We supply refrigeration plant for cold rooms, food shops and small chillers, and our fitters want one mid-size compressor that they can open and repair on site.
We need a semi-hermetic piston compressor: electric motor and pistons sealed together in one bolted housing.

1. Displacement of at least 24 m³/h at 1,450 rpm.
2. Supply 400 V, 50 Hz, three-phase. Existing starters take motors rated up to 9 kW. The cable enters through an M25 gland.
3. Electricians sometimes swap two phases. The machine must stay lubricated in either direction. The plant must be able to stop it before the winding overheats.
4. Allowable pressure is 19 bar on the low side and 28 bar on the high side. One machine of the type is burst-tested at three times these. Starting against a closed discharge line must not burst it.
5. It bolts to our present frames: four 12 mm holes, 310 mm apart along the shaft and 228 mm across.
6. Space on the frame is 600 mm long, 320 mm wide and 370 mm high, with everything fitted.
7. At most 110 kg, lifted by one hook.
8. Copper pipes are brazed on at site: 28 mm suction, 22 mm discharge. The fitter must be able to close off both lines at the machine and read both pressures.
9. It may stand idle for weeks in an unheated room and must then start safely. It holds at least 1 litre of oil, with the level visible from outside.
10. Valves, pistons and motor must be reachable with the machine still on its frame.
11. We expect 6,000 a year, at a factory cost of no more than €700 with motor.
12. The maker has machining, grinding, presswork, laser cutting, welding and assembly in house. Outside suppliers cover sand, die and investment casting, forging, sintering, moulding, heat treatment, plating, motors and standard parts.

## Design

**What the pressures and the displacement ask for**

At 1,450 rpm, 24 m³/h means 276 cm³ a turn. I choose four cylinders of 55 mm bore and 33 mm stroke: 314 cm³ a turn, or 27.3 m³/h. At 28 bar each piston carries 2,376 mm² × 2.8 N/mm² = 6.65 kN, and this load sizes the rods and the shaft.

The largest standard motor under the 9 kW limit is 7.5 kW, which gives 7,500 W / 152 rad/s = 49 Nm. At standstill the whole housing must hold 19 bar.

**Four cylinders in a V**

Two cylinders would save parts. Even at the minimum displacement they need about 67 × 40 mm, and each rod then carries 9.9 kN, half as much again. Four in line keep the small pistons but add two cylinder pitches, which brings the machine to nearly 650 mm, over the 600 mm allowed.

So I set two banks of two at 70 degrees. The valley between them takes the gas galleries. The banks are staggered by 11 mm, so that two rods run side by side on each of two opposed eccentrics.

**A shaft threaded through closed rods**

Split rods would suit a slimmer crankpin, but they need caps, bolts and a second machining for 24,000 rods a year. The cost aim decides for closed eyes. The eccentrics are 68 mm in diameter with 16.5 mm throw. The 32 mm neck between them lies inside the eye in both positions: 16.5 + 16 = 32.5 mm, against an eye radius of 34 mm. Almost 15 mm of the neck is free between its 6 mm fillets, so a rod 10.6 mm wide can cross from one throw to the other.

One piston at full load bends the neck with about 220 Nm. That is 69 MPa nominal with the 11 mm oilway taken out; fatigue at the fillets and the jet's hole has still to be worked out. The price of closed eyes is a rubbing speed of 5.2 m/s at the big end, so they need pressure oil.

Three bought bronze-lined bushes carry the shaft, one in the bearing cover and two in the housing. The rotor overhangs them. A bearing beyond the rotor would need a spider across the gas inlet and a fourth seat in line.

**One iron housing**

An aluminium housing would be lighter, but 110 kg leaves room for iron. Grey iron is cheaper per casting and lets the pistons run directly in the bored metal. The wall round the motor is 8 mm: 1.9 × 95 / 8 = 23 MPa in hoop. At the run-out of the stator's keyway 4 mm remains, which gives 47 MPa even without the rib that backs it. The flat crankcase walls are 12 mm and the sump floor is 15 mm, or 7 mm under a narrow trough. Their bending at the burst test's 57 bar is yet to be calculated.

The housing is a cored sand casting parted on its upright middle plane, with drafted ribs and stock on the machined faces. Both covers and the heads are open shells that draw from the sand.

The end cover's gasket encloses 191 mm, so 19 bar pushes with 54 kN, or 3.9 kN on each of 14 M10 bolts. The bearing cover has 13 of the same bolts.

**Cold gas past the motor, hot gas kept apart**

Suction vapour enters through the middle of the end cover. It passes the stator in eight shallow channels and in a wider cast one above it, and cools the motor on its way. It then flows along the valley and up into both heads.

Each head has a suction chamber with the discharge chamber round it, divided by a 6 mm web. The hot gas joins in a second gallery that leads to the discharge valve. A bought relief cartridge vents this gallery to the low side.

**Reeds with a fixed end to their lift**

Each cylinder has one suction reed over two 11 mm ports. Its tip lands in a notch 2.5 mm deep. Two discharge reeds cover 9 mm ports and open 2.3 mm against curved steel stops. The piston comes within 0.98 mm of the valve plate and 0.52 mm of the suction reed, so little gas is left to expand again. The plates are laser cut from C45 and ground. Reeds and stops are stamped.

**Oil in either direction**

Splash alone works both ways round, but the big eyes carry 10 MPa and need a fed film. A gerotor on the shaft nose delivers about 1.9 cm³ a turn. An ordinary one reverses its flow with the motor. Four check valves would cure that. A ring that shifts the outer gear's centre does the same with one ring, one leaf spring and a stop pin: friction drags it half a turn to its other stop.

A 1.5 mm jet in the shaft bleeds off surplus oil onto the bores. It replaces a regulating valve, so pressure rises while the oil is cold.

For idle periods, a dry well for an electric heater lies in a trough of the sump floor. A flap valve returns oil from the motor room to the crankcase.

**Valves and wiring for the fitter**

Both shut-off valves are ductile iron bodies with a screwed spindle, a front seat and a back seat. The gauge port opens behind the back seat, so a gauge can be fitted under pressure. The open suction spindle still overhangs its 24 mm port and leaves 14 mm of it clear.

The terminal box has two M25 knockouts. Thermistors in the winding feed a bought protection module that can drop the plant's contactor.

**Bought parts**

Motor, bushes, rings, relief and return valves, strainers, feedthroughs, protection module, sight glass and fasteners are standard. At 6,000 a year none of them repays its own tooling.

**Order of assembly**

1. Press the two rear bushes and the return valve into the housing, and fit the relief cartridge.
2. Push pistons and rods in from the crankcase, since an 80 mm eye can't pass a 55 mm bore. Fit the rings from the deck.
3. Thread the shaft through the rods from the pump end.
4. Fit the bearing cover with its bush and oil pickup, held high until the strainer is over the sump. Add the pump.
5. Fit reeds, valve plates and heads.
6. Slide in stator and rotor, connect the feedthroughs and close the end cover.
7. Fit the valves, sight glass, eye and terminal box.

**Check against the brief**

1. Displacement: met, 27.3 m³/h.
2. Supply: met, 7.5 kW at 400 V, with M25 entries.
3. Either direction: provided for; the ring's reversal is to be tested. Winding protection: met through thermistors and module.
4. Pressure: the burst test is still to come. Of the pressure-holding parts worked out, the head has the least margin. I estimate 155 to 200 MPa at 28 bar in the corner between roof and bolt boss, bolt preload included, in iron of 250 MPa (about 340 MPa in bending). Three times the pressure adds about 80 MPa. Closed discharge: to be tested. The relief cartridge works on the difference between the two sides, so the high side can exceed 28 bar by the suction pressure: it opens at 28 + 19 = 47 bar at the latest, against 84 bar in the burst test. Whether it passes the full gas flow has to be worked out before release. The 28 bar itself is for the plant's high-pressure switch to keep, connected at a head, ahead of the shut-off valve.
5. Frame holes: met, 310 × 228 mm, 12 mm.
6. Space: met, 529 × 281 × 326 mm over valves, heads and box, of 600 × 320 × 370 mm.
7. Mass: met, 96 kg. The M10 eye takes the 950 N; DIN 580 rates it at 230 kg. It stands on a diamond pad 218 mm behind the pump-end face, because I estimate the centre of mass at 215 mm: (49 kg of housing × 190 + 23 kg of motor × 298 + 7 kg of end cover and suction valve × 413 + 17 kg of other parts × 91) / 96 kg. Over the crankcase, at 143 mm, it would let the motor end hang more than 20 degrees low. The eye's tapped hole ends 15 mm above the gas channel.
8. Pipes, shut-off and gauges: met, with 28 and 22 mm sockets and a spindle and gauge port on each valve.
9. Oil: an estimated 1.15 litres to the middle of the glass, to be confirmed by filling. The plant adds the heater to its well; cold starting is to be tested.
10. Access: met for the valves; heads and both covers unbolt with the feet fixed. The suction valve has to come off the end cover first, and drawing out the shaft takes its own length, 345 mm, of free room in front. With the 396 mm housing that makes 741 mm, more than the 600 mm of space on the frame; the stator needs 173 mm behind. Pistons and motor stay open until the buyer confirms this room.
11. Cost: not costed; quotes must be summed against the €700 before release. Closed rods, plain bushes, iron castings, the bought motor and the jet serve it.
12. Making: within the listed processes, except painting, which still needs a supplier, and torch brazing of the valve sockets, which suits the welding shop.

Two more points need endurance tests. I estimate 670 to 805 MPa in the suction reed against a fatigue limit of 840 MPa, and an oil film of only 1.4 micrometres in the big eyes. Before that, the reed's stress needs a closer sum, and a new notch depth or thickness if only 4% remains. The film calls for finer-finished eyes and eccentrics or a thicker oil.

design.py (build123d, millimetres) builds the pieces and their assembly, and ends with product, the parts list, where each made piece names the folder of its shop programs. Its other words: bodies: what moves as one, the first standing still; joins: how the copies of a body hold; joints: a tree, each at 0 in the pose drawn; after: joints that move first; holds_by: the pair that keeps a setting, or hand, or load; stops: copies that meet at the end of a range; loops: pins that close a linkage; couples: gears, screws, belts and cables; cables: drawn only; order: each copy with the way it comes from, and how far; show: about six seconds of the product at work; comes_out: pulls right out; bends: pressed aside as the other moves; limbs: a latch, tab or flap that bends as part of its piece; yearly: how many are made in a year; spec: the ratings, loads, sizes and flows of such a product. Part 1 of 3:

FILE: design.py
"""Semi-hermetic refrigeration compressor: four cylinders in a V, 55 x 33 mm, 27 m3/h at 1450 rpm."""
from functools import cache
from math import asin, cos, pi, radians, sin, sqrt, tan

from build123d import *


# Housing: x runs along the shaft from the pump-end face, z up from the shaft
AXIS_HEIGHT, LENGTH, STOCK = 120, 396, 2.5
FLANGE_R, BARREL_R, CASE_Y, CASE_Z, SHOULDER_Y, PAD_Z = 116, 103, 110, 117, 95, 133
BANK, DECK, ROOF = 35, 124, 119
BANK_X = {"near": 108, "far": 97}
RIB_R, RIB_T, RIB_END = 116, 10, 384
RIB_START = {25: 44, 0: 50, -25: 66, -50: 72, -75: 82}
FOOT_X, FOOT_Y, FOOT_TIP, FOOT_W, FOOT_T, FOOT_HOLE = (36, 346), 114, 135, 39, 19, 12
EYE_X, EYE_Z = 218, 153  # over the centre of mass
PLATE_Y, PLATE_AT, FILLER_AT, GLASS_AT, GLASS_Y = 120, (119, 1), (39, 15), (136, -61), 124
OUTLET_AT, OUTLET_TILT = (11, 0, 145), 30
SUMP_FLOOR, SUMP_WALL = 15, 12  # flat walls under 19 bar
OPENING_D, STATOR_D, STATOR_PLAY, STATOR_X, STACK = 176, 190, 0.08, 245, 105
MAIN_X, PARTITION_X, BORE_FOOT = (168, 238), (184, 196), 62
GALLERY_Z, OUTLET_D, OUTLET_DEEP, BRANCH_DEEP, RETURN_Z, RETURN_D = 106, 22, 66, 48, -66, 16
VENT_AT, VENT_D, VENT_DEEP = (8, 49), 8, 62  # the fast gas in the suction gallery draws the crankcase 4 mbar under the motor room, which returns the oil
CHANNELS, CHANNEL_W, RELIEF_R, RELIEF_X, RELIEF_ARC = [22.5 + 45 * k for k in range(8)], 30, 96, (215, 252), 18  # gas and oil pass round the stator
STATOR_KEY, KEYWAY_X, KEYWAY_R = (326, 8, 7, 32, 4), 305, 98.3  # DIN 6885: x, width, height, length, depth in the stator
TROUGH_X, TROUGH_W = (14, 83), 16  # oil stands round the heater well
BORE_LEAD, STATOR_LEAD = 0.5, 0.8  # lead-ins of 30 degrees
TERMINAL_AT, TERMINAL_HOLE, SENSOR_AT, SENSOR_HOLE = (344, -28), 50, (345, 24), 18
LOCK_X, LOCK_L, PLUG_SEAT, EARTH_AT = 280, 25, (14.5, 17.5), (338, -69)

# Threads: major diameter and pitch
M4, M6, M8, M10, M16 = (4, 0.7), (6, 1), (8, 1.25), (10, 1.5), (16, 2)
M12F, M14F, SPINDLE_THREAD, GLAND_THREAD, CAP_THREAD = (12, 1.5), (14, 1.5), (12, 1.25), (14, 1), (20, 1.5)
UNEF = (28.575, 1.41)  # 1 1/8-18 UNEF
RP8, RP4 = (9.728, 0.907), (13.157, 1.337)
TAP_DEPTH = {M4: 9, M6: 12, M8: 14, M10: 20}
GASKET, SEATED, THIN_GASKET, THIN_SEATED = 1, 0.8, 0.6, 0.48  # as cut and as squeezed
DRAIN_RING, WELL_RING = (10.2, 16, 1), (14.2, 18, 1.5)  # sealing rings DIN 7603 A: bore, outside, thickness
DOWEL_HOLE, BUSH_GRIP = 3, 0.07  # H7 for the m6 dowels, since a tighter hole would crack the iron; the bushes' oversize

# Crank drive
BORE, THROW, ROD_L, CYLINDER_U, PLAY = 55, 16.5, 84, 31, 0.05
ROD_W, EYE_LEAD = 10.6, 0.4  # each big eye is centred on its cylinder's axis, so two fit side by side in the banks' stagger
JOURNAL_D, ECCENTRIC_D, ECCENTRIC_W, BUSH_D, BUSH_L = 35, 68, 33, 39, 30
BUSH_WALL = 2  # ISO 3547: the bore is 35.07 free and closes to 35.02 in its seat
JOURNAL_LEAD, ECCENTRIC_LEAD = (0.5, 1.4), (0.65, 1.8)  # lead-ins: across, along
NOSE_D, NOSE_X, JOURNAL_X, COLLAR_X, NECK_R, NECK_FILLET, SEAT_D, SHAFT_END = 18, -15.2, 5, 36, 16, 6, 30, 330
SEAT_PLAY, WEIGHT_R, JET_D = 0.03, 46, 1.5  # the jet bleeds the pump's surplus onto the bores, at about 2 bar
END_FLOAT, WASHER_T, HUB_END = 0.15, 4.5, 332
OILWAY_FRONT, OILWAY_REAR = (11, 153), (14, 196)  # drilled from both ends, so the rotor bolt is M16
ROTOR_KEY, PUMP_KEY = (280, 8, 7, 32, 4), (-11.5, 3, 3, 6, 1.8)  # DIN 6885: x, width, height, length, depth in the shaft
CROWN, SKIRT, PIN_D, PIN_BORE, PIN_L, SMALL_END_W, GROOVE_D = 23, 15, 15, 8, 44, 16, 50
RING_GROOVES, RING_PLAY, DRAIN_D = ((17, 2), (11, 2.5)), 0.04, 2
SKIRT_PLAY, LAND_PLAY, LAND_FOOT = 0.08, 0.2, 9  # the ring lands run hottest and grow most
CLIP_D, CLIP_W = 15.7, 1.1  # groove for DIN 472-15
ECCENTRICS = [(sum(BANK_X.values()) / 2 + side * CYLINDER_U, -side * THROW) for side in (-1, 1)]
ROD_X = sorted(x + u for x in BANK_X.values() for u in (-CYLINDER_U, CYLINDER_U))
BUSH_X = (JOURNAL_X + 0.2, MAIN_X[0] + 0.5, MAIN_X[1] - BUSH_L - 0.5)
SHOULDER_X = MAIN_X[1] + END_FLOAT
JET = Pos(NECK_R, 0, sum(ROD_X) / 4) * Rot(0, 90, 0)

# Deck, valve plate and head: u along the shaft, v toward the valley of the V
DECK_SHAPE = [(0, 72, 20), (36, 51, 8), (81, 51, 16), (85, 10, 60), (85, -44, 14), (65, -59, 14)]
HEAD_SHAPE = [(0, 70, 18), (35, 49.5, 6), (77, 49.5, 15), (80, 10, 60), (80, -41, 15), (62, -55, 15)]
RIM_BOLTS = [(0, -45), *((s * u, v) for s in (-1, 1) for u, v in ((51, -45), (70, -7), (67, 34)))]
PAD_BOLTS = [(-27.5, 41), (27.5, 41)]
HEAD_BOLTS = RIM_BOLTS + PAD_BOLTS
PLATE_T, HEAD_H, HEAD_PAD_H, HEAD_STOCK, PLUG_V, PLUG_Z, PLUG_U = 6, 31.5, 24, 1.5, (11, -25), 16, 84
HEAD_PAD = [(0, 18, 6), (48, 41, 10), (0, 68, 14)]
INLET_AT, INLET_D, INLET_DEEP, RISER_AT, RISER_D, RISER_DEEP = (0, 49), 25, 38, (48, 37), 15, 24
SUCTION_PORT, SUCTION_D, SUCTION_T, DISCHARGE_V, DISCHARGE_D = (7.5, 14), 11, 0.46, -12, 9
REED_T, REED_L, REED_FAN, STOP_T, STOP_BEND, STOP_R, STOP_FLAT = 0.38, 29, ((21, 6), (41, 17)), 1.9, 7, 80, 5
STOP_CORNER = STOP_FLAT + STOP_R * tan(radians(STOP_BEND / 2))  # where the stop's two straights meet
REED_HOLE, REED_TAIL, REED_PIN_X, REED_PIN, REED_PIN_IN, FORK_W = 4.2, 6.8, -5.3, (2.5, 6), 3, 2.6  # the forked tails of reed and stop straddle a pin
DOWEL_AT, NOTCH_V, NOTCH_D, NOTCH_DEEP = (5, -31.7), 27, 9.525, 2.5

# Covers and oil pump: z outward from the gasket face
COVER_T, COVER_PCR, PUMP_SEAT, PUMP_R, PUMP_T, PUMP_PCR, HUB_L = 13, 102, 15, 40, 11, 33, 36
WELL_AF, WELL_HEAD, WELL_THREAD, WELL_L, WELL_BORE = 17, 8, 14, 92, (6.5, 90)
END_T, END_PCR, END_PAD, END_PORT, PAD_THREAD, LOBE_R = 14, 110, 29, 30, 15, 11.5
END_FLOOR, END_FACE_R = 7, 89  # the end cover's recess, and where its gasket face ends
END_RING, END_RING_H, END_RIBS, END_RIB_T, END_RIB_R = (21, 41), 12, 8, 12, 78  # a ring round the strainer and ribs that fall away under the winding head
POCKET_D, POCKET_DEEP, GEAR_D, GEAR_T, GEAR_OFFSET, TIP_PLAY = 48, 8, 39, 7.95, 1.5, 0.08
GEAR_LEAD = (0.4, 1)  # across, along: lifts the leaf spring as the outer gear goes in
LOBES, LOBE_PCR, LOBE_D, KIDNEY_R, KIDNEY_W, KIDNEY_ARC, KIDNEY_DEEP = 8, 18, 10, 13.5, 4, 110, 4
STOP_PIN_R, STEP_ARC, STEP_DEEP, LEAF, LEAF_ROOM_R, LEAF_ARC = 22.5, 178.7, 1.9, (20, 7.7, 0.3), 21.95, 56
SEAL_GROOVE = (50, 55.4, 1.6)  # for O-ring 50 x 2
PICKUP_AT, PICKUP_TILT, PICKUP_D, PICKUP_WALL, PICKUP_IN = (0, -57, -16.5), 25, 7.938, 0.9, 10
PICKUP_RUNS, PICKUP_BEND_R, PICKUP_TAIL = ((22, 90 - PICKUP_TILT), (25, -35), (16, 35)), 16, 12  # straights and bends, over the heater well and down to the floor
PICKUP_SEAT, PICKUP_GRIP = 7.5, 0.03  # the tube's end is ground to a press fit

# Shut-off valves: z out of the flange, x along the spindle toward the pipe
VALVES = {
    "discharge": dict(pipe=22, port=18, seat=16, back=-12, room=5, gauge=-18.5, socket=16, disc=8, bolts=22, bolt=M8, waist=17, ear=9, flange=8, axis=23, half=26, wide=30, top=40, bore=22.5, sleeve=28, tip=85),
    "suction": dict(pipe=28, port=24, seat=24, back=-13, room=9, gauge=-22, socket=19, disc=11, bolts=32, bolt=M10, waist=23, ear=11, flange=10, axis=26, half=32, wide=40, top=48, bore=31.5, sleeve=37, tip=100),
}
NECK_D, CAP_L, CAP_GRIP, SOCKET_L = 23, 41, 11, 26
STEM_D, SQUARE, SQUARE_L, GAUGE_WAY, ENGAGED, BRAZE_GAP = 10, 8, 6, 3.5, 9, 0.05
PACKING_D, PACKING_L, GLAND_IN, GLAND_L, GLAND_AF, GLAND_HEAD = 13, 5.5, 6.5, 10.5, 13, 3
CAP_GROOVE, CAP_MOUTH = (17.6, 3), (20.8, 3.5)  # for O-ring 17 x 2

# Terminal box: about the middle of its underside
BOX_X, BOX_SIZE, BOX_R, BOX_H, BOX_WALL, BOX_DRAFT = 329, (130, 202), 11, 57, 3, 1.5
LID_SIZE, LID_H, LID_WALL, BOWL_DEEP, BOSS_DEEP, POST_X = (143, 214), 16, 2.5, 10, 6.5, -27
HINGE_X, HINGE_Y, HINGE_R, HINGE_PIN, KNUCKLE = 80, 79, 5, 4, 11
LID_OPEN = 251.4  # the open lid hangs against the end cover's top bolts
FRONT_KNOCKOUTS = [(s * y, z, glands) for s in (-1, 1) for y, z, glands in ((79, 36, [12]), (79, 15, [12]), (54, 19, [20, 12]))]
SIDE_KNOCKOUTS = [(-33, 22, [25, 20]), (5, 22, [25, 20]), (42, 22, [20])]  # metric cable glands to EN 62444
KNOCKOUT_PLAY, KNOCKOUT_WEB = 0.3, 0.4
LIP_H, LID_SEAL, LID_SEAL_T = 10.7, (135, 206, 12.5, 5), 4  # seal: length, width, corner radius, band; squeezed to 2.8
BASE_GROOVE, BASE_GROOVE_DEEP, BASE_SEAL, BASE_SEAL_T = (128, 181, 7, 4.5), 1.3, (127, 180, 6.5, 3.5), 2
POST_TOP, POST_WELL, RETAINER = BOX_H + LID_H - BOSS_DEEP - LID_WALL, 9, (6, 9, 0.5)  # the lid screw's retaining washer rises in the post's well
BOX_SCREWS = [(280, -45), (280, 45), (372, -80), (372, 80)]
MODULE_AT, STRIP_AT, EAR_X = (318, 80), (336, 50), 38
STUDS = [(x, y) for y in (-7, 7) for x in (-14, 0, 14)]


def circle_of(count, radius, start=90):
    return [(radius * cos(radians(start + k * 360 / count)), radius * sin(radians(start + k * 360 / count))) for k in range(count)]


COVER_BOLTS, END_BOLTS, PUMP_BOLTS = circle_of(13, COVER_PCR), circle_of(14, END_PCR, 0), circle_of(5, PUMP_PCR)
DRAIN_BOLT, WELL_AT = COVER_BOLTS[6], (0, -COVER_PCR)
PUMP_DOWEL = circle_of(10, PUMP_PCR)[1]  # the pump cover goes on one way only
CYLINDERS = [(-CYLINDER_U, 0), (CYLINDER_U, 0)]
DOWELS = [(u + s * DOWEL_AT[0], DOWEL_AT[1]) for u, _ in CYLINDERS for s in (-1, 1)]
RISERS = [(s * RISER_AT[0], RISER_AT[1]) for s in (-1, 1)]
SUCTION_PORTS = [(u + s * SUCTION_PORT[0], SUCTION_PORT[1]) for u, _ in CYLINDERS for s in (-1, 1)]
DISCHARGE_PORTS = [(s * u, DISCHARGE_V) for s in (-1, 1) for u, _ in REED_FAN]
REED_SEATS = [Pos(s * u, DISCHARGE_V) * Rot(0, 0, 90 - s * fan) * Pos(-REED_L, 0) for s in (-1, 1) for u, fan in REED_FAN]
REED_PINS = [seat * Pos(REED_PIN_X, 0) for seat in REED_SEATS]
OIL_DRAINS = [Rot(0, 0, a) * Pos(GROOVE_D / 2, 0, RING_GROOVES[1][0] + RING_GROOVES[1][1] / 2) * Rot(0, 90, 0) for a in (60, 90, 120, 240, 270, 300)]
TERMINAL_BOLTS = [(x, y) for x in (-24, 24) for y in (-24, 24)]
SENSOR_BOLTS = [(-18, 0), (18, 0)]
PAD_M6 = [*BOX_SCREWS, EARTH_AT, *((at[0] + x, at[1] + y) for at, bolts in ((TERMINAL_AT, TERMINAL_BOLTS), (SENSOR_AT, SENSOR_BOLTS)) for x, y in bolts)]
PAD_M4 = [(x + s * EAR_X, y) for x, y in (MODULE_AT, STRIP_AT) for s in (-1, 1)]

# The housing's machined faces, each with z out of the metal
FRONT = Plane((0, 0, 0), x_dir=(0, -1, 0), z_dir=(-1, 0, 0)).location
REAR = Plane((LENGTH, 0, 0), x_dir=(0, 1, 0), z_dir=(1, 0, 0)).location
TOP, SIDE = Pos(0, 0, PAD_Z), Plane.XZ.location
BANKS = {"near": Pos(BANK_X["near"], 0, 0) * Rot(BANK, 0, 0), "far": Pos(BANK_X["far"], 0, 0) * Rot(0, 0, 180) * Rot(BANK, 0, 0)}
DECKS = {name: bank * Pos(0, 0, DECK) for name, bank in BANKS.items()}
DECK_RISER = dict(zip(BANKS, RISERS))
OUTLET = Plane(OUTLET_AT, x_dir=(0, 1, 0), z_dir=(-cos(radians(OUTLET_TILT)), 0, sin(radians(OUTLET_TILT)))).location
PICKUP = Pos(PICKUP_AT) * Rot(90 + PICKUP_TILT, 0, 0)
UP = (Align.CENTER, Align.CENTER, Align.MIN)


def outline(*corners):
    """A face through corners (a, b) or (a, b, radius)."""
    with BuildLine() as line:
        FilletPolyline([c[:2] for c in corners], radius=[c[2] if len(c) > 2 else 0 for c in corners], close=True)
    face = Face(line.wire())
    return face if face.normal_at().Z > 0 else outline(*corners[::-1])


def mirrored(corners):
    return [*corners, *((-c[0], *c[1:]) for c in reversed(corners) if c[0])]


def oval(bolts, waist, ear):
    """A two-bolt flange, long along y."""
    lean = asin((waist - ear) / bolts)
    side = [(0, bolts + ear / sin(lean), ear), (waist / cos(lean), 0, waist), (0, -bolts - ear / sin(lean), ear)]
    return outline(*mirrored(side))


def turned(*corners):
    """A solid of revolution about z from corners (radius, z)."""
    return Solid.revolve(Plane.XZ * outline(*corners), 360, Axis.Z)


def tap_drill(thread):
    core = thread[0] - thread[1]
    return round(core, 1) if core <= 13 else round(2 * core) / 2


def drilled(d, deep, point=140):
    """A hole down from z = 0 that ends in the drill's point."""
    return turned((0, 0), (d / 2, 0), (d / 2, -deep), (0, -deep - d / 2 / tan(radians(point / 2))))


def lead_in(d, wide):
    """A chamfer of 30 degrees at the mouth of a bore."""
    return turned((0, 0), (d / 2 + wide, 0), (d / 2 - 1, -(wide + 1) / tan(radians(30))), (0, -(wide + 1) / tan(radians(30))))


def drill_depth(thread, deep=None):
    return (deep or TAP_DEPTH[thread]) + 2 * thread[1]


def tapped(thread, deep=None, through=None):
    deep = deep or TAP_DEPTH[thread]
    return drilled(tap_drill(thread), through or drill_depth(thread, deep)) + Solid.make_cylinder(thread[0] / 2, deep, Plane.XY.offset(-deep))


def at(frame, points):
    return [frame * Pos(*p) for p in points]


def creases(part, edges):
    """Those of the edges at which two faces meet at an angle, other than on the parting plane y = 0."""
    faces = {}
    for face in part.faces():
        for edge in face.edges():
            faces.setdefault(edge, []).append(face)
    sharp = lambda e, a, b=None: b is not None and a.normal_at(e @ 0.5).get_angle(b.normal_at(e @ 0.5)) > 8
    return [e for e in edges if abs((e @ 0.5).Y) > 0.01 and sharp(e, *faces.get(e, [None]))]


def blend(builder, feature, radius):
    """Adds a feature to a casting with a fillet round its root."""
    add(feature)
    fillet(creases(builder.part, builder.edges(Select.NEW)), radius)


def slab(section, plan):
    """A block from its section (y, z) and its plan (x, y)."""
    with BuildPart() as block:
        extrude(Plane.YZ.offset(-50) * outline(*section), 500)
        extrude(outline(*plan), 200, both=True, mode=Mode.INTERSECT)
    return block.part


def boss(face, top, radius, foot=0):
    """A boss with the face (x, z) at y = top, drafted from y = foot, its edge rounded."""
    with BuildPart() as block:
        with BuildSketch(Plane((0, foot, 0), x_dir=(1, 0, 0), z_dir=(0, 1, 0))):
            add(face.mirror(Plane.XZ))
            offset(amount=(top - foot) * tan(radians(2)))
        extrude(amount=top - foot, taper=2)
        fillet(block.faces().sort_by(Axis.Y)[-1].edges(), radius)
    return block.part


def rib(z, crest, deep=26):
    """A round-nosed, drafted rib at height z under the crest line (x, y)."""
    with BuildPart() as block:
        with BuildLine(Plane.XY.offset(z)) as line:
            FilletPolyline(crest, radius=deep + 1)
        path = line.wire()
        with BuildSketch(Plane(path @ 0, x_dir=Vector(0, 0, 1).cross(path % 0), z_dir=path % 0)):
            with BuildLine():
                nose = CenterArc((-RIB_T / 2, 0), RIB_T / 2, -87, 174)
                flank = PolarLine(nose @ 1, deep - RIB_T / 2, 177)
                Polyline(flank @ 1, ((flank @ 1).X, -(flank @ 1).Y), nose @ 0)
            make_face()
        sweep(path=path)
    return block.part


def roof_z(y, roof=ROOF):
    return (roof - y * sin(radians(BANK))) / cos(radians(BANK))


def deck_block(side):
    """Its walls on the valley side lie nearly level, so that they draw from the sand."""
    with BuildPart() as block:
        for below in (-STOCK, 40):
            with BuildSketch(Plane.XY.offset(DECK - below)):
                add(outline(*mirrored([(u + 0.07 * below * (u > 60), v + 1.6 * below * (v > 20), r) for u, v, r in DECK_SHAPE])))
        loft(ruled=True)
    return Pos(BANK_X[side], 0, 0) * Rot(0, 0, 180) * Rot(BANK, 0, 0) * block.part.split(Plane((0, 0, 0), z_dir=(0, -cos(radians(BANK)), sin(radians(BANK)))))


def shoulder():
    """The block under the terminal box, scooped toward the cylinders and hollowed along the motor."""
    slope = Plane((0, 0, roof_z(0, ROOF + 2.5)), x_dir=(1, 0, 0), z_dir=(0, -cos(radians(BANK)), sin(radians(BANK))))
    with BuildPart() as block:
        extrude(Plane.YZ.offset(160) * outline((0, 0), (SHOULDER_Y, 0), (SHOULDER_Y, PAD_Z - 3), (0, PAD_Z - 1)), LENGTH - 150)
        extrude(slope * outline((100, 0), (253, 0, 24), (255, 90), (100, 90)), 200, both=True, mode=Mode.SUBTRACT)
        fillet([e for e in creases(block.part, block.edges()) if 161 < (e @ 0.5).X < 260 and (e @ 0.5).Z > 40], 9)
        hollow = slab([(110, 137), (80, 112, 26), (80, 72, 45), (110, 28)], [(288, 60), (285, 120), (420, 120), (420, 60)])
        add(hollow.fillet(5, [e for e in hollow.faces().sort_by(Axis.X)[0].edges() if (e @ 0.5).Y < 109]), mode=Mode.SUBTRACT)
    return block.part


def barrel(start):
    return Solid.make_cylinder(BARREL_R, LENGTH + 10 - start, Plane((start, 0, 0), x_dir=(0, 0, 1), z_dir=(-1, 0, 0)).offset(start - LENGTH - 10), 180)


def end_flange():
    """The bosses of the end cover's bolts."""
    with BuildPart() as flange:
        add(barrel(330))
        for y, z in sorted(END_BOLTS, reverse=True):
            if y > 0 and z < 80:
                lobe = boss(outline((356, z - LOBE_R, 11), (430, z - LOBE_R, 11), (430, z + LOBE_R, 11), (356, z + LOBE_R, 11)), y + LOBE_R, 10, max(0, y - 55))
                lobe = lobe.split(Plane.YZ.offset(LENGTH + 10), Keep.BOTTOM)
                blend(flange, lobe, 7) if z > -100 else add(lobe)
    return flange.part


def foot(x, *webs):
    """A bar under the housing, with its webs blended into the flat of its top."""
    half, top, sole = FOOT_W / 2, FOOT_T - AXIS_HEIGHT, -AXIS_HEIGHT - STOCK
    section = [(0, sole - 2.5), (FOOT_TIP + 5, sole), (FOOT_TIP + 5, top - 0.5), (0, top + 2)]
    plan = lambda grow: [(x + u, *rest) for u, *rest in mirrored([(half + 2.2 + grow, 0), (half - 0.3 + grow, FOOT_TIP + grow, 16 + grow)])]
    bar = slab(section, plan(0))
    with BuildPart() as roots:
        add(slab(section, plan(20)))
        for web in webs:
            blend(roots, web, 3)
        extrude(outline(*plan(-3.2)), 200, both=True, mode=Mode.INTERSECT)
    return bar.fillet(3, creases(bar, bar.faces().sort_by(Axis.Z)[-1].edges())) + webs + roots.part


def feet():
    front, rear = FOOT_X
    block = lambda x, half, top: outline((x - half, -106, 4), (x + half, -106, 4), (x + half, top, 4), (x - half, top, 4))
    post = boss(outline((front + 11, -107, 4), (front + 22, -107, 4), (front + 22, -45, 20), (front + 14, -5, 3), (front + 11, -45, 20)), CASE_Y + 3, 2.7, 70)
    gusset = slab([(70, -106), (105, -106), (78, -66), (70, -66)], [(rear - 5, 60), (rear - 3.5, 110), (rear + 3.5, 110), (rear + 5, 60)])
    gusset = gusset.fillet(3, gusset.faces().filter_by(lambda f: 0.3 < f.normal_at().Z < 0.9)[0].edges().sort_by(SortBy.LENGTH)[-2:])
    return [foot(front, post, boss(block(front + 1, 15, -60), 88, 3.5, 20)), foot(rear, boss(block(rear, 14, -55), 80, 3.5, 15), gusset), boss(block(rear + 11, 7, -90), 76, 2, 15)]

def top_bosses():
    """The eye's boss and the diamond pad under it, the terminal pad and the discharge flange."""
    valve = VALVES["discharge"]
    diamond = slab([(0, 110), (40, 110), (40, 142.5), (0, 144)], [(EYE_X - 47, 0, 12), (EYE_X, -31, 20), (EYE_X + 47, 0, 12), (EYE_X, 31, 20)])
    bosses = [
        Pos(EYE_X, 0) * turned((0, 125), (18, 125), (18, 142), (13, 146, 4), (12.5, EYE_Z + 1.5), (0, EYE_Z + 1.5)).rotate(Axis.Z, -90),
        diamond.fillet(3, creases(diamond, diamond.faces().sort_by(Axis.Z)[-1].edges())),
        slab([(0, 120), (SHOULDER_Y - 3, 120), (SHOULDER_Y - 3, PAD_Z + STOCK), (0, PAD_Z + STOCK + 1.8)], [(258, 0), (261, SHOULDER_Y - 3, 8), (420, SHOULDER_Y - 3), (420, 0)]),
        OUTLET * pocketed(oval(valve["bolts"], valve["waist"], valve["ear"]), 80, -70).split(Plane((0, 0, STOCK), z_dir=(0.025, 0, 1)), Keep.BOTTOM),
    ]
    return [b.split(Plane.XZ, Keep.BOTTOM) for b in bosses]


def housing_half(side):
    """One side of the casting, drawn toward +y from the parting plane."""
    taper = [(184, 120), (236, 40), (238, 0)]
    upper = slab([(0, 22), (CASE_Y, 22), (CASE_Y, roof_z(CASE_Y), 85), (0, roof_z(0))], [(4, 0), (6.5, 120), *taper])
    lower = slab([(0, -CASE_Z), (CASE_Y, 3 - CASE_Z, 38), (CASE_Y, 22), (0, 22)], [(45, 0), (48, 120), *taper])
    with BuildPart() as half:
        add([upper.fillet(2, [e for e in creases(upper, upper.faces().sort_by(Axis.X)[0].edges()) if (e @ 0.5).Z > 22.1]), lower])
        fillet([e for e in creases(half.part, half.edges()) if (e @ 0.5).X > 180], 14)
        blend(half, barrel(176), 16)
        blend(half, deck_block(side), 4)
        step = slab([(0, PAD_Z + 1.5), (40, PAD_Z), (40, 160), (0, 160)], [(168, 0), (166, 40), (250, 40), (250, 0)])
        add([step, OUTLET * Solid.make_box(40, 60, 20).translate((-20, -30, 0.5))], mode=Mode.SUBTRACT)
        for z in (50, *RIB_START):  # cooling ribs
            y = round(sqrt(RIB_R**2 - z**2))
            runs_on = z in RIB_START and (side == "far" or z < -25)
            start = [(RIB_START[z], 97), (RIB_START[z] + 22, CASE_Y + 9), (196, CASE_Y + 9), (204 + 0.7 * (CASE_Y + 9 - y), y)] if runs_on else [(176, y)]
            blend(half, rib(z, [*start, (RIB_END - 18, y), (RIB_END + 4, y - 34)]), 2.5 if z < 25 else 1.5)
        flange_plan = [(-STOCK - 2.2, 0), (-STOCK, 120), (29, 120), (31, CASE_Y - 0.5), (50, CASE_Y - 0.5), (50, 0)]
        flange = Solid.make_cylinder(FLANGE_R, 70, Plane.YZ.offset(-10)) & pocketed(outline(*flange_plan), 260, -130)
        flats = [boss(outline((238, z - 13, 2), (260, z - 13, 2), (260, z + 13, 2), (238, z + 13, 2)), y, 1.5, 85) for z, y in ((-38, 108), (12, 112))]
        plate_pad = boss(outline((28, 2, 4), (52, 2, 4), (52, -26, 4), (185, -26, 4), (185, 36, 4), (28, 36, 4)), PLATE_Y, 2.5, 100)
        glass_boss = boss(Pos(GLASS_AT) * disc(54), GLASS_Y + STOCK, 2, 100)
        eye_boss, diamond, terminal_pad, outlet = top_bosses()
        for feature, radius in [(outlet, 3), (flats[0], 1.5), *[(flats[1], 1.5), (glass_boss, 2)] * (side == "near")]:
            blend(half, feature, radius)
        add(shoulder())
        blend(half, diamond, 3)
        add([end_flange(), flange, *feet(), eye_boss, terminal_pad, *[plate_pad] * (side == "near")])
        split(bisect_by=Plane((LENGTH + STOCK + 2.2, 0, 0), z_dir=(-1, -0.019, 0)))
    return half.part


@cache
def housing_casting():
    """The outside as cast, with stock on the faces that are machined."""
    return housing_half("far") + housing_half("near").mirror(Plane.XZ)


CYLINDER_CORE = turned((0, BORE_FOOT - DECK - 1), (BORE / 2 + STOCK, BORE_FOOT - DECK - 1), (BORE / 2 - STOCK, BORE_FOOT - DECK + 4),  # the flare leads the piston in
                       (BORE / 2 - STOCK, STOCK), (12, STOCK + 7.5), (0, STOCK + 7.5))


@cache
def housing_cores():
    """The crankcase, motor room and suction gallery are one core, the discharge gallery another."""
    on_bank = lambda r, t, radius: (r * sin(radians(BANK)) + t * cos(radians(BANK)), r * cos(radians(BANK)) - t * sin(radians(BANK)), radius)
    sleeve, wall = BORE / 2 + 7, CASE_Y - SUMP_WALL
    section = [(0, SUMP_FLOOR - CASE_Z), (wall, SUMP_FLOOR + 3 - CASE_Z, 30), (wall, roof_z(wall, 89), 6), on_bank(89, sleeve, 6), on_bank(BORE_FOOT, sleeve, 3), on_bank(BORE_FOOT, -sleeve, 3), on_bank(76, -sleeve, 3), (0, 82)]
    along = lambda y, z, d, x0, x1: Solid.make_cylinder(d / 2, x1 - x0, Plane((x0, y, z), z_dir=(1, 0, 0)))
    with BuildPart() as main:
        extrude(Plane.YZ.offset(30) * outline(*mirrored(section)), PARTITION_X[0] - 30)
        tub = extrude(Plane.YZ.offset(20) * outline(*mirrored([*section[:2], (wall, 120)])), PARTITION_X[0] - 20, mode=Mode.PRIVATE)
        add(tub.fillet(10, tub.faces().sort_by(Axis.X)[-1].edges().sort_by(Axis.Z)[:-1]), mode=Mode.INTERSECT)  # eases the sump into the partition
        add(along(0, 0, 300, 29, 56) - along(0, 0, 2 * FLANGE_R - 18, 28, 57), mode=Mode.SUBTRACT)
        revolve(outline((PARTITION_X[1], 0), (PARTITION_X[1], 89, 8), (STATOR_X + STOCK, 89), (STATOR_X + STOCK, STATOR_D / 2 - STOCK), (LENGTH + 45, STATOR_D / 2 - STOCK), (LENGTH + 45, 0)), Axis.X)
        add(along(0, 0, OPENING_D - 2 * STOCK, -45, 31))
        boss_x = (MAIN_X[0] - STOCK, MAIN_X[1] + STOCK)
        revolve(outline((boss_x[0], 0), (boss_x[0], 28), (PARTITION_X[0], 29, 5), (PARTITION_X[0], 40), (PARTITION_X[1], 40), (PARTITION_X[1], 29, 5), (boss_x[1], 27), (boss_x[1], 0)), Axis.X, mode=Mode.SUBTRACT)
        add(along(0, 0, BUSH_D - 2 * STOCK, 150, 250))  # bearing bore
        relief = Solid.revolve(outline((RELIEF_X[0] - 12, 85), (RELIEF_X[0], RELIEF_R, 10), (RELIEF_X[1], RELIEF_R, 3), (RELIEF_X[1] + 3, 85)), RELIEF_ARC, Axis.X)
        add([relief.rotate(Axis.X, angle - RELIEF_ARC / 2) for angle in CHANNELS if not 45 < angle < 135])  # through the stator's shoulder
        extrude(Plane.XZ * outline((KEYWAY_X - 8, -5, 2), (KEYWAY_X + 1, -5, 2), (KEYWAY_X + 1, 5, 2), (KEYWAY_X - 8, 5, 2)), -KEYWAY_R - 0.7)  # run-out of the keyway, behind a rib
        with BuildSketch(Plane.YZ.offset(TROUGH_X[0])):
            SlotCenterPoint((0, WELL_AT[1] + 11), WELL_AT, TROUGH_W)
        extrude(amount=TROUGH_X[1] - TROUGH_X[0])
        add([place * CYLINDER_CORE for deck in DECKS.values() for place in at(deck, CYLINDERS)])
        with BuildSketch(Plane.YZ.offset(PARTITION_X[1] + 4)):  # channel over the stator
            add(outline(*mirrored([(0, 60), (52, 60), (52, 97, 8), (30, 113, 8), (0, 113)])))
        channel = extrude(amount=168, mode=Mode.PRIVATE)
        add(channel - extrude(Pos(LOCK_X, 0, STATOR_D / 2 - 5) * outline((-14, -11, 9), (14, -11, 9), (14, 11, 9), (-14, 11, 9)), 30, mode=Mode.PRIVATE))
        revolve(Pos(0, 0, GALLERY_Z) * outline((84, 0), (84, 15, 12), (215, 15, 12), (215, 0)), Axis((0, 0, GALLERY_Z), (1, 0, 0)))
    with BuildPart() as gallery:
        add(OUTLET * turned((0, 40), (9.5, 40), (9.5, STOCK - OUTLET_DEEP), (0, STOCK - OUTLET_DEEP)))
        for name, deck in DECKS.items():
            end = (deck * Pos(*DECK_RISER[name], -RISER_DEEP)).position
            start = (OUTLET * Pos(0, 0, -BRANCH_DEEP)).position  # well above the relief valve's seat
            add(Plane(start, z_dir=end - start) * turned((0, -6), (8.5, -6, 7), (8.5, (end - start).length + 8, 7), (0, (end - start).length + 8)))
    return main.part, gallery.part


def make_housing():
    valve = VALVES["discharge"]
    cut = dict(mode=Mode.SUBTRACT)
    with BuildPart() as housing:
        add(housing_casting())
        add(housing_cores(), **cut)
        faces = [
            FRONT * Solid.make_cylinder(FLANGE_R + 1, 10), REAR * Solid.make_cylinder(200, 10), Pos(0, -150, -AXIS_HEIGHT - 10) * Solid.make_box(LENGTH, 300, 10),
            TOP * Solid.make_box(150, 200, 10).translate((257, -100, 0)), Pos(EYE_X, 0, EYE_Z) * Solid.make_cylinder(15, 10), SIDE * Pos(*GLASS_AT, GLASS_Y) * Solid.make_cylinder(30, 10),
            OUTLET * Solid.make_box(40, 66, 10).translate((-20, -33, 0)), *(deck * pocketed(Face(outline(*mirrored(DECK_SHAPE)).wire().offset_2d(2)), 6) for deck in DECKS.values()),
        ]
        add(faces, **cut)
        # seats along the shaft
        revolve(outline((-1, 0), (-1, OPENING_D / 2), (30, OPENING_D / 2), (30, 30), (MAIN_X[0], 30), (MAIN_X[0], BUSH_D / 2), (MAIN_X[1], BUSH_D / 2), (MAIN_X[1], 30),
                        (STATOR_X, 30), (STATOR_X, STATOR_D / 2), (LENGTH + 1, STATOR_D / 2), (LENGTH + 1, 0)), Axis.X, **cut)
        holes = [
            (REAR, lead_in(STATOR_D, STATOR_LEAD)), (Pos(KEYWAY_X, 0, -STATOR_KEY[1] / 2), Solid.make_box(LENGTH + 1 - KEYWAY_X, KEYWAY_R, STATOR_KEY[1])),
            *((place, drilled(BORE, DECK - BORE_FOOT + 1) + lead_in(BORE, BORE_LEAD)) for deck in DECKS.values() for place in at(deck, CYLINDERS)),
            *((deck * Pos(u, NOTCH_V, -NOTCH_DEEP), Solid.make_cylinder(NOTCH_D / 2, 5)) for deck in DECKS.values() for u, _ in CYLINDERS),
            *((place, drilled(DOWEL_HOLE, 6.5)) for deck in DECKS.values() for place in at(deck, DOWELS)),
            *((place, tapped(M10, 22)) for deck in DECKS.values() for place in at(deck, HEAD_BOLTS)),
            *((deck * Pos(INLET_AT), drilled(INLET_D, INLET_DEEP)) for deck in DECKS.values()),
            (DECKS["near"] * Pos(VENT_AT), drilled(VENT_D, VENT_DEEP)),
            *((DECKS[name] * Pos(p), drilled(RISER_D, RISER_DEEP)) for name, p in DECK_RISER.items()),
            *((FRONT * Pos(p), tapped(M10, through=34 if p == DRAIN_BOLT else None)) for p in COVER_BOLTS),
            (FRONT * Pos(WELL_AT), drilled(14, TROUGH_X[0] + 2)),
            *((place, tapped(M10, 19)) for place in at(REAR, END_BOLTS)),
            (Pos(PARTITION_X[1] + 1, 0, RETURN_Z) * Rot(0, 90, 0), drilled(RETURN_D - 0.03, 15)),
            (OUTLET * Pos(0, 0, -OUTLET_DEEP), Solid.make_cylinder(OUTLET_D / 2, OUTLET_DEEP) + tapped(M12F, 16, 30)),  # with the relief valve's seat
            *((OUTLET * Pos(0, s * valve["bolts"]), tapped(M8)) for s in (-1, 1)),
            (Pos(EYE_X, 0, EYE_Z), tapped(M10)),
            (SIDE * Pos(*GLASS_AT, GLASS_Y), tapped(UNEF, 15, 28)), (SIDE * Pos(*FILLER_AT, PLATE_Y), tapped(RP4, 13, 24)),
            *((place, tapped(M6)) for place in at(TOP, PAD_M6)), *((place, tapped(M4)) for place in at(TOP, PAD_M4)),
            (TOP * Pos(*TERMINAL_AT, -36), Solid.make_cylinder(TERMINAL_HOLE / 2, 37)), (TOP * Pos(SENSOR_AT), drilled(SENSOR_HOLE, 26)),
            (TOP * Pos(LOCK_X, 0), tapped(M12F, *PLUG_SEAT) + tapped(M8, 41, 43)),
            *((Pos(x, s * FOOT_Y, FOOT_T + 1 - AXIS_HEIGHT), drilled(FOOT_HOLE, FOOT_T + 2)) for x in FOOT_X for s in (-1, 1)),
        ]
        add([place * hole for place, hole in holes], **cut)
    return housing.part


def pocketed(face, deep, z=0):
    return Solid.extrude(Pos(0, 0, z) * face, (0, 0, deep))


def drafted(face, z0, z1, angle):
    block = pocketed(face, z1 - z0, z0)
    return block.draft(block.faces().filter_by(lambda f: abs(f.normal_at().Z) < 0.1), Plane.XY.offset(z0), angle)


def kidney(middle):
    with BuildSketch() as port:
        SlotArc(Edge.make_circle(KIDNEY_R, start_angle=middle - KIDNEY_ARC / 2, end_angle=middle + KIDNEY_ARC / 2), KIDNEY_W)
    return port.face()


@cache
def bearing_cover_casting():
    s, spigot = 2, OPENING_D / 2
    with BuildPart() as casting:
        add(turned((0, PUMP_SEAT + s), (PUMP_R + 1, PUMP_SEAT + s), (PUMP_R + 2, PUMP_SEAT - 0.5), (89, 10.5, 3), (93, COVER_T + s), (FLANGE_R + s - 0.3, COVER_T + s), (FLANGE_R + s, COVER_T / 2), (FLANGE_R + s - 0.3, -s),
                   (spigot + s, -s), (spigot + s - 0.2, -4 - s), (81, -4 - s), (79, 2, 3), (46, 5, 4), (42, -4, 3), (28, -4, 3), (26.5, -HUB_L - s), (17.5, -HUB_L - s), (16.5, -3), (0, -3)))
        with BuildSketch(Plane.XY.offset(6).reverse()) as ribs:
            with PolarLocations(53, 7, 135, 315):
                RectangleRounded(62, 10, 3)
        add(extrude(amount=34, taper=2.5, mode=Mode.PRIVATE) & turned((22, 7), (84, 7), (84, -3), (22, -29)))
        with BuildSketch(Plane.XY.offset(6).reverse()):  # boss of the oil pickup
            with Locations((0, 46)):
                RectangleRounded(22, 48, 4)
        add(extrude(amount=34, taper=2.5, mode=Mode.PRIVATE).split(Plane(PICKUP), Keep.BOTTOM))
    return casting.part


def make_bearing_cover():
    floor = PUMP_SEAT - POCKET_DEEP
    with BuildPart() as cover:
        add(bearing_cover_casting())
        add(turned((POCKET_D / 2, PUMP_SEAT), (60, PUMP_SEAT), (60, COVER_T), (FLANGE_R, COVER_T, 1.5), (FLANGE_R, 0), (OPENING_D / 2 - PLAY / 2, 0), (OPENING_D / 2 - PLAY / 2, -4), (70, -4), (70, -HUB_L),
                   (BUSH_D / 2, -HUB_L), (BUSH_D / 2, -5), (NOSE_D / 2 + PLAY, -5), (NOSE_D / 2 + PLAY, floor), (POCKET_D / 2, floor)), mode=Mode.INTERSECT)
        with Locations(*at(Pos(0, 0, COVER_T), COVER_BOLTS)):
            Hole(5.5, COVER_T + 1)
        add([Pos(*WELL_AT, COVER_T) * tapped(M14F, COVER_T + 1), *(place * tapped(M6, 11) for place in at(Pos(0, 0, PUMP_SEAT), PUMP_BOLTS))], mode=Mode.SUBTRACT)
        # dowel, oil inlet and stop pin
        add(Pos(*PUMP_DOWEL, PUMP_SEAT) * drilled(DOWEL_HOLE, 6.5), mode=Mode.SUBTRACT)
        add([pocketed(kidney(270), -KIDNEY_DEEP, floor), PICKUP * drilled(5, 47, 118), PICKUP * drilled(PICKUP_SEAT, PICKUP_IN + 2, 118), Pos(0, STOP_PIN_R, floor) * drilled(DOWEL_HOLE, 7.5)], mode=Mode.SUBTRACT)
    return cover.part


def make_pump_cover():
    bore, outer, deep = SEAL_GROOVE
    with BuildPart() as cover:
        add(turned((0, 0), (PUMP_R, 0), (PUMP_R, PUMP_T - 0.5), (PUMP_R - 0.5, PUMP_T), (0, PUMP_T)))
        with BuildSketch():
            Circle(outer / 2)
            Circle(bore / 2, mode=Mode.SUBTRACT)
        extrude(amount=deep, mode=Mode.SUBTRACT)
        with BuildSketch():  # oil outlet, led to the shaft's bore
            add(kidney(90))
            SlotCenterPoint((0, KIDNEY_R / 2), (0, KIDNEY_R), KIDNEY_W)
        extrude(amount=KIDNEY_DEEP - 1, mode=Mode.SUBTRACT)
        with Locations((0, 0)):
            Hole(RP8[0] / 2, PUMP_T + 1)
        with Locations(*PUMP_BOLTS):
            Hole(3.3, PUMP_T + 1)
        add(Pos(PUMP_DOWEL) * Rot(180, 0, 0) * drilled(DOWEL_HOLE + 0.2, 4), mode=Mode.SUBTRACT)
    return cover.part


def gerotor(angle):
    """A point of the inner gear: the lobes' trochoid, set in by their radius and the play."""
    x, y = LOBE_PCR * cos(angle) - GEAR_OFFSET * cos(LOBES * angle), LOBE_PCR * sin(angle) - GEAR_OFFSET * sin(LOBES * angle)
    normal = Vector(LOBE_PCR * cos(angle) - LOBES * GEAR_OFFSET * cos(LOBES * angle), LOBE_PCR * sin(angle) - LOBES * GEAR_OFFSET * sin(LOBES * angle)).normalized()
    return Vector(x, y) - normal * (LOBE_D / 2 + TIP_PLAY)


def make_inner_gear():
    teeth = LOBES - 1
    with BuildPart() as gear:
        with BuildSketch():
            with BuildLine():
                for k in range(0, 24 * teeth, 2):
                    ThreePointArc(*(gerotor((k + j) * 2 * pi / (24 * teeth)) for j in range(3)))
            make_face()
            Circle(NOSE_D / 2, mode=Mode.SUBTRACT)
            with Locations((-NOSE_D / 2, 0)):
                Rectangle(2.8, PUMP_KEY[1], mode=Mode.SUBTRACT)
        extrude(amount=GEAR_T)
    return gear.part


def lobed_room(inset=0):
    with BuildSketch() as room:
        Circle(LOBE_PCR - LOBE_D / 2 + 2 * GEAR_OFFSET + 0.3 - inset)
        with PolarLocations(LOBE_PCR, LOBES):
            Circle(LOBE_D / 2 + inset, mode=Mode.SUBTRACT)
        fillet(room.vertices(), 1.8 - inset)
    return room.face()


def make_outer_gear():
    r, (across, along) = (GEAR_D - PLAY) / 2, GEAR_LEAD
    with BuildPart() as gear:
        add(turned((0, 0), (r - across, 0), (r, along), (r, GEAR_T - along), (r - across, GEAR_T), (0, GEAR_T)))
        extrude(lobed_room(), GEAR_T, mode=Mode.SUBTRACT)
    return gear.part


def make_reversing_ring():
    """Carries the outer gear off centre; the gear drags it half a turn, from one end of its step to the other."""
    with BuildPart() as ring:
        with BuildSketch():
            Circle((POCKET_D - PLAY) / 2)
            with Locations((-GEAR_OFFSET, 0)):
                Circle(GEAR_D / 2, mode=Mode.SUBTRACT)
            with Locations((-GEAR_OFFSET, 0)):
                add(leaf_room(), mode=Mode.SUBTRACT)
        extrude(amount=GEAR_T)
        with BuildSketch():
            SlotArc(Edge.make_circle(STOP_PIN_R + 0.4, start_angle=-STEP_ARC / 2, end_angle=STEP_ARC / 2), 3.969)
        extrude(amount=STEP_DEEP, mode=Mode.SUBTRACT)
    return ring.part


def leaf_room():
    with BuildSketch() as room:
        SlotArc(Edge.make_circle(LEAF_ROOM_R - 2, start_angle=-LEAF_ARC / 2, end_angle=LEAF_ARC / 2), 4)
    return room.face()


def make_pump_spring():
    with BuildPart() as leaf:
        with BuildSketch():
            RectangleRounded(*LEAF[:2], 0.5)
        extrude(amount=LEAF[2])
    return leaf.part


def pickup_path():
    here, heading = Vector(0, -PICKUP_IN), Vector(0, 1)
    with BuildLine() as path:
        for straight, angle in PICKUP_RUNS:
            run = Line(here, here + heading * straight)
            bend = JernArc(run @ 1, heading, PICKUP_BEND_R, angle)
            here, heading = bend @ 1, bend % 1
        Line(here, here + heading * PICKUP_TAIL)
    return Plane.YZ * path.wire()

def make_pickup_tube():
    path = pickup_path()
    with BuildPart() as tube:
        with BuildSketch(Plane(path @ 0, z_dir=path % 0)):
            Circle(PICKUP_D / 2)
            Circle(PICKUP_D / 2 - PICKUP_WALL, mode=Mode.SUBTRACT)
        sweep(path=path)
        add(Pos(0, 0, -PICKUP_IN) * sleeve(PICKUP_SEAT + PICKUP_GRIP, PICKUP_D + 1, PICKUP_IN), mode=Mode.SUBTRACT)
    return tube.part


def scalloped(radius, bolts, lobe, blend_r):
    with BuildSketch() as rim:
        Circle(radius)
        with Locations(*bolts):
            Circle(lobe)
        fillet([v for v in rim.vertices() if abs(Vector(v).length - radius) < 0.01], blend_r)
    return rim.face()


@cache
def end_cover_casting():
    s, (inner, outer) = 2, END_RING
    with BuildPart() as casting:
        add(Pos(0, 0, END_T + s) * Rot(180, 0, 0) * Solid.extrude_taper(scalloped(BARREL_R + 4, END_BOLTS, LOBE_R + 0.5, 9), (0, 0, END_T + 2 * s), 1.5))
        add(turned((0, END_T), (0, END_PAD + s), (47, END_PAD + s), (50, 24, 3), (93, 22, 6), (98, END_T)))
        add(turned((0, -3), (0, END_FLOOR), (86, END_FLOOR, 6), (92, -3)), mode=Mode.SUBTRACT)
        with BuildSketch(mode=Mode.PRIVATE) as ribs:
            Circle(outer)
            with PolarLocations(END_RIB_R / 2, END_RIBS, 180 / END_RIBS):
                RectangleRounded(END_RIB_R, END_RIB_T, 4)
            fillet([v for v in ribs.vertices() if abs(Vector(v).length - outer) < 0.01], 5)
            Circle(inner, mode=Mode.SUBTRACT)
        add(drafted(ribs.face(), -END_RING_H, END_T, -2) & turned((0, -END_RING_H), (outer + 7, -END_RING_H), (END_RIB_R + 2, 2), (END_RIB_R + 2, END_T), (0, END_T)))
        fillet(casting.edges(Select.NEW), 3)
        add(turned((0, 0), (END_PORT / 2 - 2, 0), (END_PORT / 2 - 3, END_T + s), (END_PORT / 2 - 2, END_PAD + 3), (0, END_PAD + 3)), mode=Mode.SUBTRACT)
    return casting.part


def make_end_cover():
    with BuildPart() as cover:
        add(end_cover_casting())
        add(turned((END_PORT / 2, -END_RING_H), (END_FACE_R, -END_RING_H), (END_FACE_R, 0), (130, 0), (130, END_T), (98, END_T), (98, END_PAD), (END_PORT / 2, END_PAD)), mode=Mode.INTERSECT)
        with Locations(*END_BOLTS):
            Hole(5.5, END_T + 1)
        add([Pos(0, s * VALVES["suction"]["bolts"], END_PAD) * tapped(M10, PAD_THREAD) for s in (-1, 1)], mode=Mode.SUBTRACT)
    return cover.part


@cache
def head_rooms():
    """The suction chamber and the discharge chamber round it, at the gasket face."""
    suction = outline(*mirrored([(0, 4), (46, 4, 7), (46, 20, 7), (16, 30, 5), (16, 53, 8), (0, 64, 10)]))
    with BuildSketch() as discharge:
        add(outline(*mirrored([(0, -2), (52, -2, 12), (52, 24, 10), (39, 29, 4), (39, 45, 6), (56, 45, 5), (61, 32), (73, 29), (73, -35, 8), (55, -43), (47, -49), (0, -49)])))
        with Locations(*RIM_BOLTS):
            Circle(9.5, mode=Mode.SUBTRACT)
        fillet([v for v in discharge.vertices() if any(abs((Vector(v) - Vector(p)).length - 9.5) < 0.01 for p in RIM_BOLTS)], 3)
    return suction, discharge.face()


@cache
def head_casting():
    s, top = HEAD_STOCK, HEAD_H + HEAD_STOCK
    sunk = outline(*mirrored([(0, 14), (8, 9, 2), (47, 30, 12), (47, 90), (0, 90)]))
    with BuildPart() as casting:
        extrude(Pos(0, 0, -s) * outline(*mirrored(HEAD_SHAPE)), top + s, taper=2)
        fillet(casting.faces().sort_by(Axis.Z)[-1].edges(), 11)
        with Locations(*at(Pos(0, 0, -s), RIM_BOLTS)):
            Cone(12.2, 11, top + s, align=UP)
        for v in PLUG_V:  # port bosses at both ends
            extrude(Plane.YZ * outline((v - 13, 0), (v + 13, 0), (v + 12, PLUG_Z + 12, 11.5), (v - 12, PLUG_Z + 12, 11.5)), 90, both=True)
        extrude(Pos(0, 0, -s) * outline(*mirrored(DECK_SHAPE)), top + s, taper=2, mode=Mode.INTERSECT)
        extrude(Pos(0, 0, -s) * outline(*mirrored(DECK_SHAPE)), 3.5 + s, taper=2)
        # sunk diamond pad
        add(drafted(sunk, HEAD_PAD_H - 1.5, top + 1, -25), mode=Mode.SUBTRACT)
        extrude(Pos(0, 0, 10) * outline(*mirrored(HEAD_PAD)), HEAD_PAD_H + s - 10, taper=2)
    return casting.part


def head_chambers():
    """Lower under the pad, and with a bridge for the low-pressure port."""
    suction, discharge = (drafted(room, -HEAD_STOCK, HEAD_H - 8.5, 2) for room in head_rooms())
    under_pad = drafted(outline((0, 1, 20), (54, 29, 12), (54, 90), (-54, 90), (-54, 29, 12)), HEAD_PAD_H - 7.5, HEAD_H, -25)
    bridge = Plane.YZ * pocketed(outline((PLUG_V[0] - 8, PLUG_Z - 8, 7), (PLUG_V[0] + 8, PLUG_Z - 8, 7), (PLUG_V[0] + 9, HEAD_H), (PLUG_V[0] - 9, HEAD_H)), 35, 44)
    return [suction - under_pad, discharge - under_pad - bridge]


def make_cylinder_head():
    with BuildPart() as head:
        add(head_casting())
        add(head_chambers(), mode=Mode.SUBTRACT)
        Box(200, 200, HEAD_H, align=UP, mode=Mode.INTERSECT)
        extrude(Pos(0, 0, HEAD_PAD_H) * outline(*mirrored(HEAD_PAD)), 3, mode=Mode.SUBTRACT)
        with Locations(*HEAD_BOLTS):
            Hole(5.5, HEAD_H + 1)
        ports = [Pos(PLUG_U + 1, v, PLUG_Z) * Rot(0, 90, 0) for v in PLUG_V]
        add([ports[0] * (tapped(RP8, 10) + drilled(4, 42)), ports[1] * tapped(RP8, 10, 15)], mode=Mode.SUBTRACT)
    return head.part


def flat(face, thick, holes=(), windows=()):
    """A piece of sheet with round holes (d, places) and windows."""
    with BuildPart() as sheet:
        with BuildSketch():
            add(face)
            for d, places in holes:
                with Locations(*places):
                    Circle(d / 2, mode=Mode.SUBTRACT)
            for window in windows:
                add(window, mode=Mode.SUBTRACT)
        extrude(amount=thick)
    return sheet.part


def disc(d):
    return Face(Wire.make_circle(d / 2))


def make_valve_plate():
    holes = [(11, HEAD_BOLTS), (INLET_D, [INLET_AT]), (RISER_D, RISERS), (SUCTION_D, SUCTION_PORTS), (DISCHARGE_D, DISCHARGE_PORTS), (M4[0], REED_SEATS)]
    with BuildPart() as plate:
        add(flat(outline(*mirrored(DECK_SHAPE)), PLATE_T, holes))
        add([Pos(p) * Rot(180, 0, 0) * drilled(3.2, 3.5) for p in DOWELS], mode=Mode.SUBTRACT)
        add([Pos(0, 0, PLATE_T) * pin * drilled(REED_PIN[0], REED_PIN_IN + 0.5) for pin in REED_PINS], mode=Mode.SUBTRACT)
    return plate.part


def make_suction_reed():
    """The blade widens toward its clamped root, and from its tip toward the ports."""
    blade = [(0, -35.5), (10, -35.5, 2), (10, -28, 2), (4.5, -19, 10), (4.5, -2, 10), (15, 7, 7), (15, 19, 7), (3.5, 25.5, 3), (3.5, NOTCH_V + 3.5, 3), (0, NOTCH_V + 3.5)]
    return flat(outline(*mirrored(blade)), SUCTION_T, [(3.1, [(s * DOWEL_AT[0], DOWEL_AT[1]) for s in (-1, 1)])])


def reed_blade():
    return outline((-REED_TAIL, -4.5, 1.5), (13, -4.5, 15), (REED_L - 5, -6.5, 10), (REED_L + 6.5, -6.5, 6), (REED_L + 6.5, 6.5, 6), (REED_L - 5, 6.5, 10), (13, 4.5, 15), (-REED_TAIL, 4.5, 1.5))


def reed_fork():
    with BuildSketch() as fork:
        SlotCenterPoint((-REED_TAIL, 0), (REED_PIN_X, 0), FORK_W)
    return fork.face()


def make_discharge_reed():
    return flat(reed_blade(), REED_T, [(REED_HOLE, [(0, 0)])], [reed_fork()])


def make_reed_stop():
    with BuildPart() as stop:
        with BuildSketch(Plane.XZ):
            with BuildLine():
                rise = (REED_L + 5 - STOP_CORNER) * tan(radians(STOP_BEND))
                FilletPolyline((-REED_TAIL, STOP_T / 2), (STOP_CORNER, STOP_T / 2), (REED_L + 5, STOP_T / 2 + rise), radius=STOP_R + STOP_T / 2)
            trace(line_width=STOP_T)
        extrude(amount=4.5, both=True)
        Hole(REED_HOLE / 2, 3)
        extrude(reed_fork(), STOP_T, mode=Mode.SUBTRACT)
    return stop.part


def make_deck_gasket():
    with BuildSketch() as window:
        Circle(BORE / 2 + 0.5)
        add(outline((-11, -36.2, 2), (11, -36.2, 2), (11, -20), (-11, -20)))
        with Locations((0, NOTCH_V)):
            Circle(NOTCH_D / 2)
    return flat(outline(*mirrored(DECK_SHAPE)), THIN_GASKET, [(11, HEAD_BOLTS), (INLET_D, [INLET_AT]), (RISER_D, RISERS)], [Pos(p) * window.face() for p in CYLINDERS])


def make_head_gasket():
    return flat(outline(*mirrored(DECK_SHAPE)), THIN_GASKET, [(11, HEAD_BOLTS)], head_rooms())


def make_bearing_cover_gasket():
    return flat(disc(2 * FLANGE_R), GASKET, [(OPENING_D + 1, [(0, 0)]), (11, COVER_BOLTS), (15, [WELL_AT])])


def make_end_cover_gasket():
    return flat(scalloped(BARREL_R + 1, END_BOLTS, LOBE_R - 0.5, 9), GASKET, [(STATOR_D + 1, [(0, 0)]), (11, END_BOLTS)])


def valve_flange(kind, thick):
    v = VALVES[kind]
    return flat(oval(v["bolts"], v["waist"], v["ear"]), thick, [(v["port"] + 4, [(0, 0)]), (v["bolt"][0] + 1, [(0, -v["bolts"]), (0, v["bolts"])])])


def make_discharge_gasket():
    return valve_flange("discharge", GASKET)


def make_suction_gasket():
    return valve_flange("suction", GASKET)


def terminal_flange(thick, hole):
    return flat(outline(*((x, y, 6) for x, y in ((-31, -31), (31, -31), (31, 31), (-31, 31)))), thick, [(6.6, TERMINAL_BOLTS), *hole])


def sensor_flange(thick, hole):
    return flat(oval(SENSOR_BOLTS[1][0], 14, 7).rotate(Axis.Z, 90), thick, [(6.6, SENSOR_BOLTS), *hole])


def make_terminal_gasket():
    return terminal_flange(GASKET, [(TERMINAL_HOLE, [(0, 0)])])


def make_sensor_gasket():
    return sensor_flange(GASKET, [(SENSOR_HOLE, [(0, 0)])])


def make_star_link():
    return flat(outline((-19, -5, 4), (19, -5, 4), (19, 5, 4), (-19, 5, 4)), 1.21, [(5.3, [(x, 0) for x, _ in STUDS[:3]])])


def make_rating_plate():
    return flat(outline((-62, -24, 1), (62, -24, 1), (62, 24, 1), (-62, 24, 1)), 0.3)


def drafted_cheek(z0, z1):
    """A slab between z0 and z1 that is 1 mm thicker on each side at the parting plane x = 0."""
    return Plane.XZ * pocketed(outline(*mirrored([(0, z0 - 1), (50, z0 + 0.3), (50, z1 - 0.3), (0, z1 + 1)])), 120, -60)
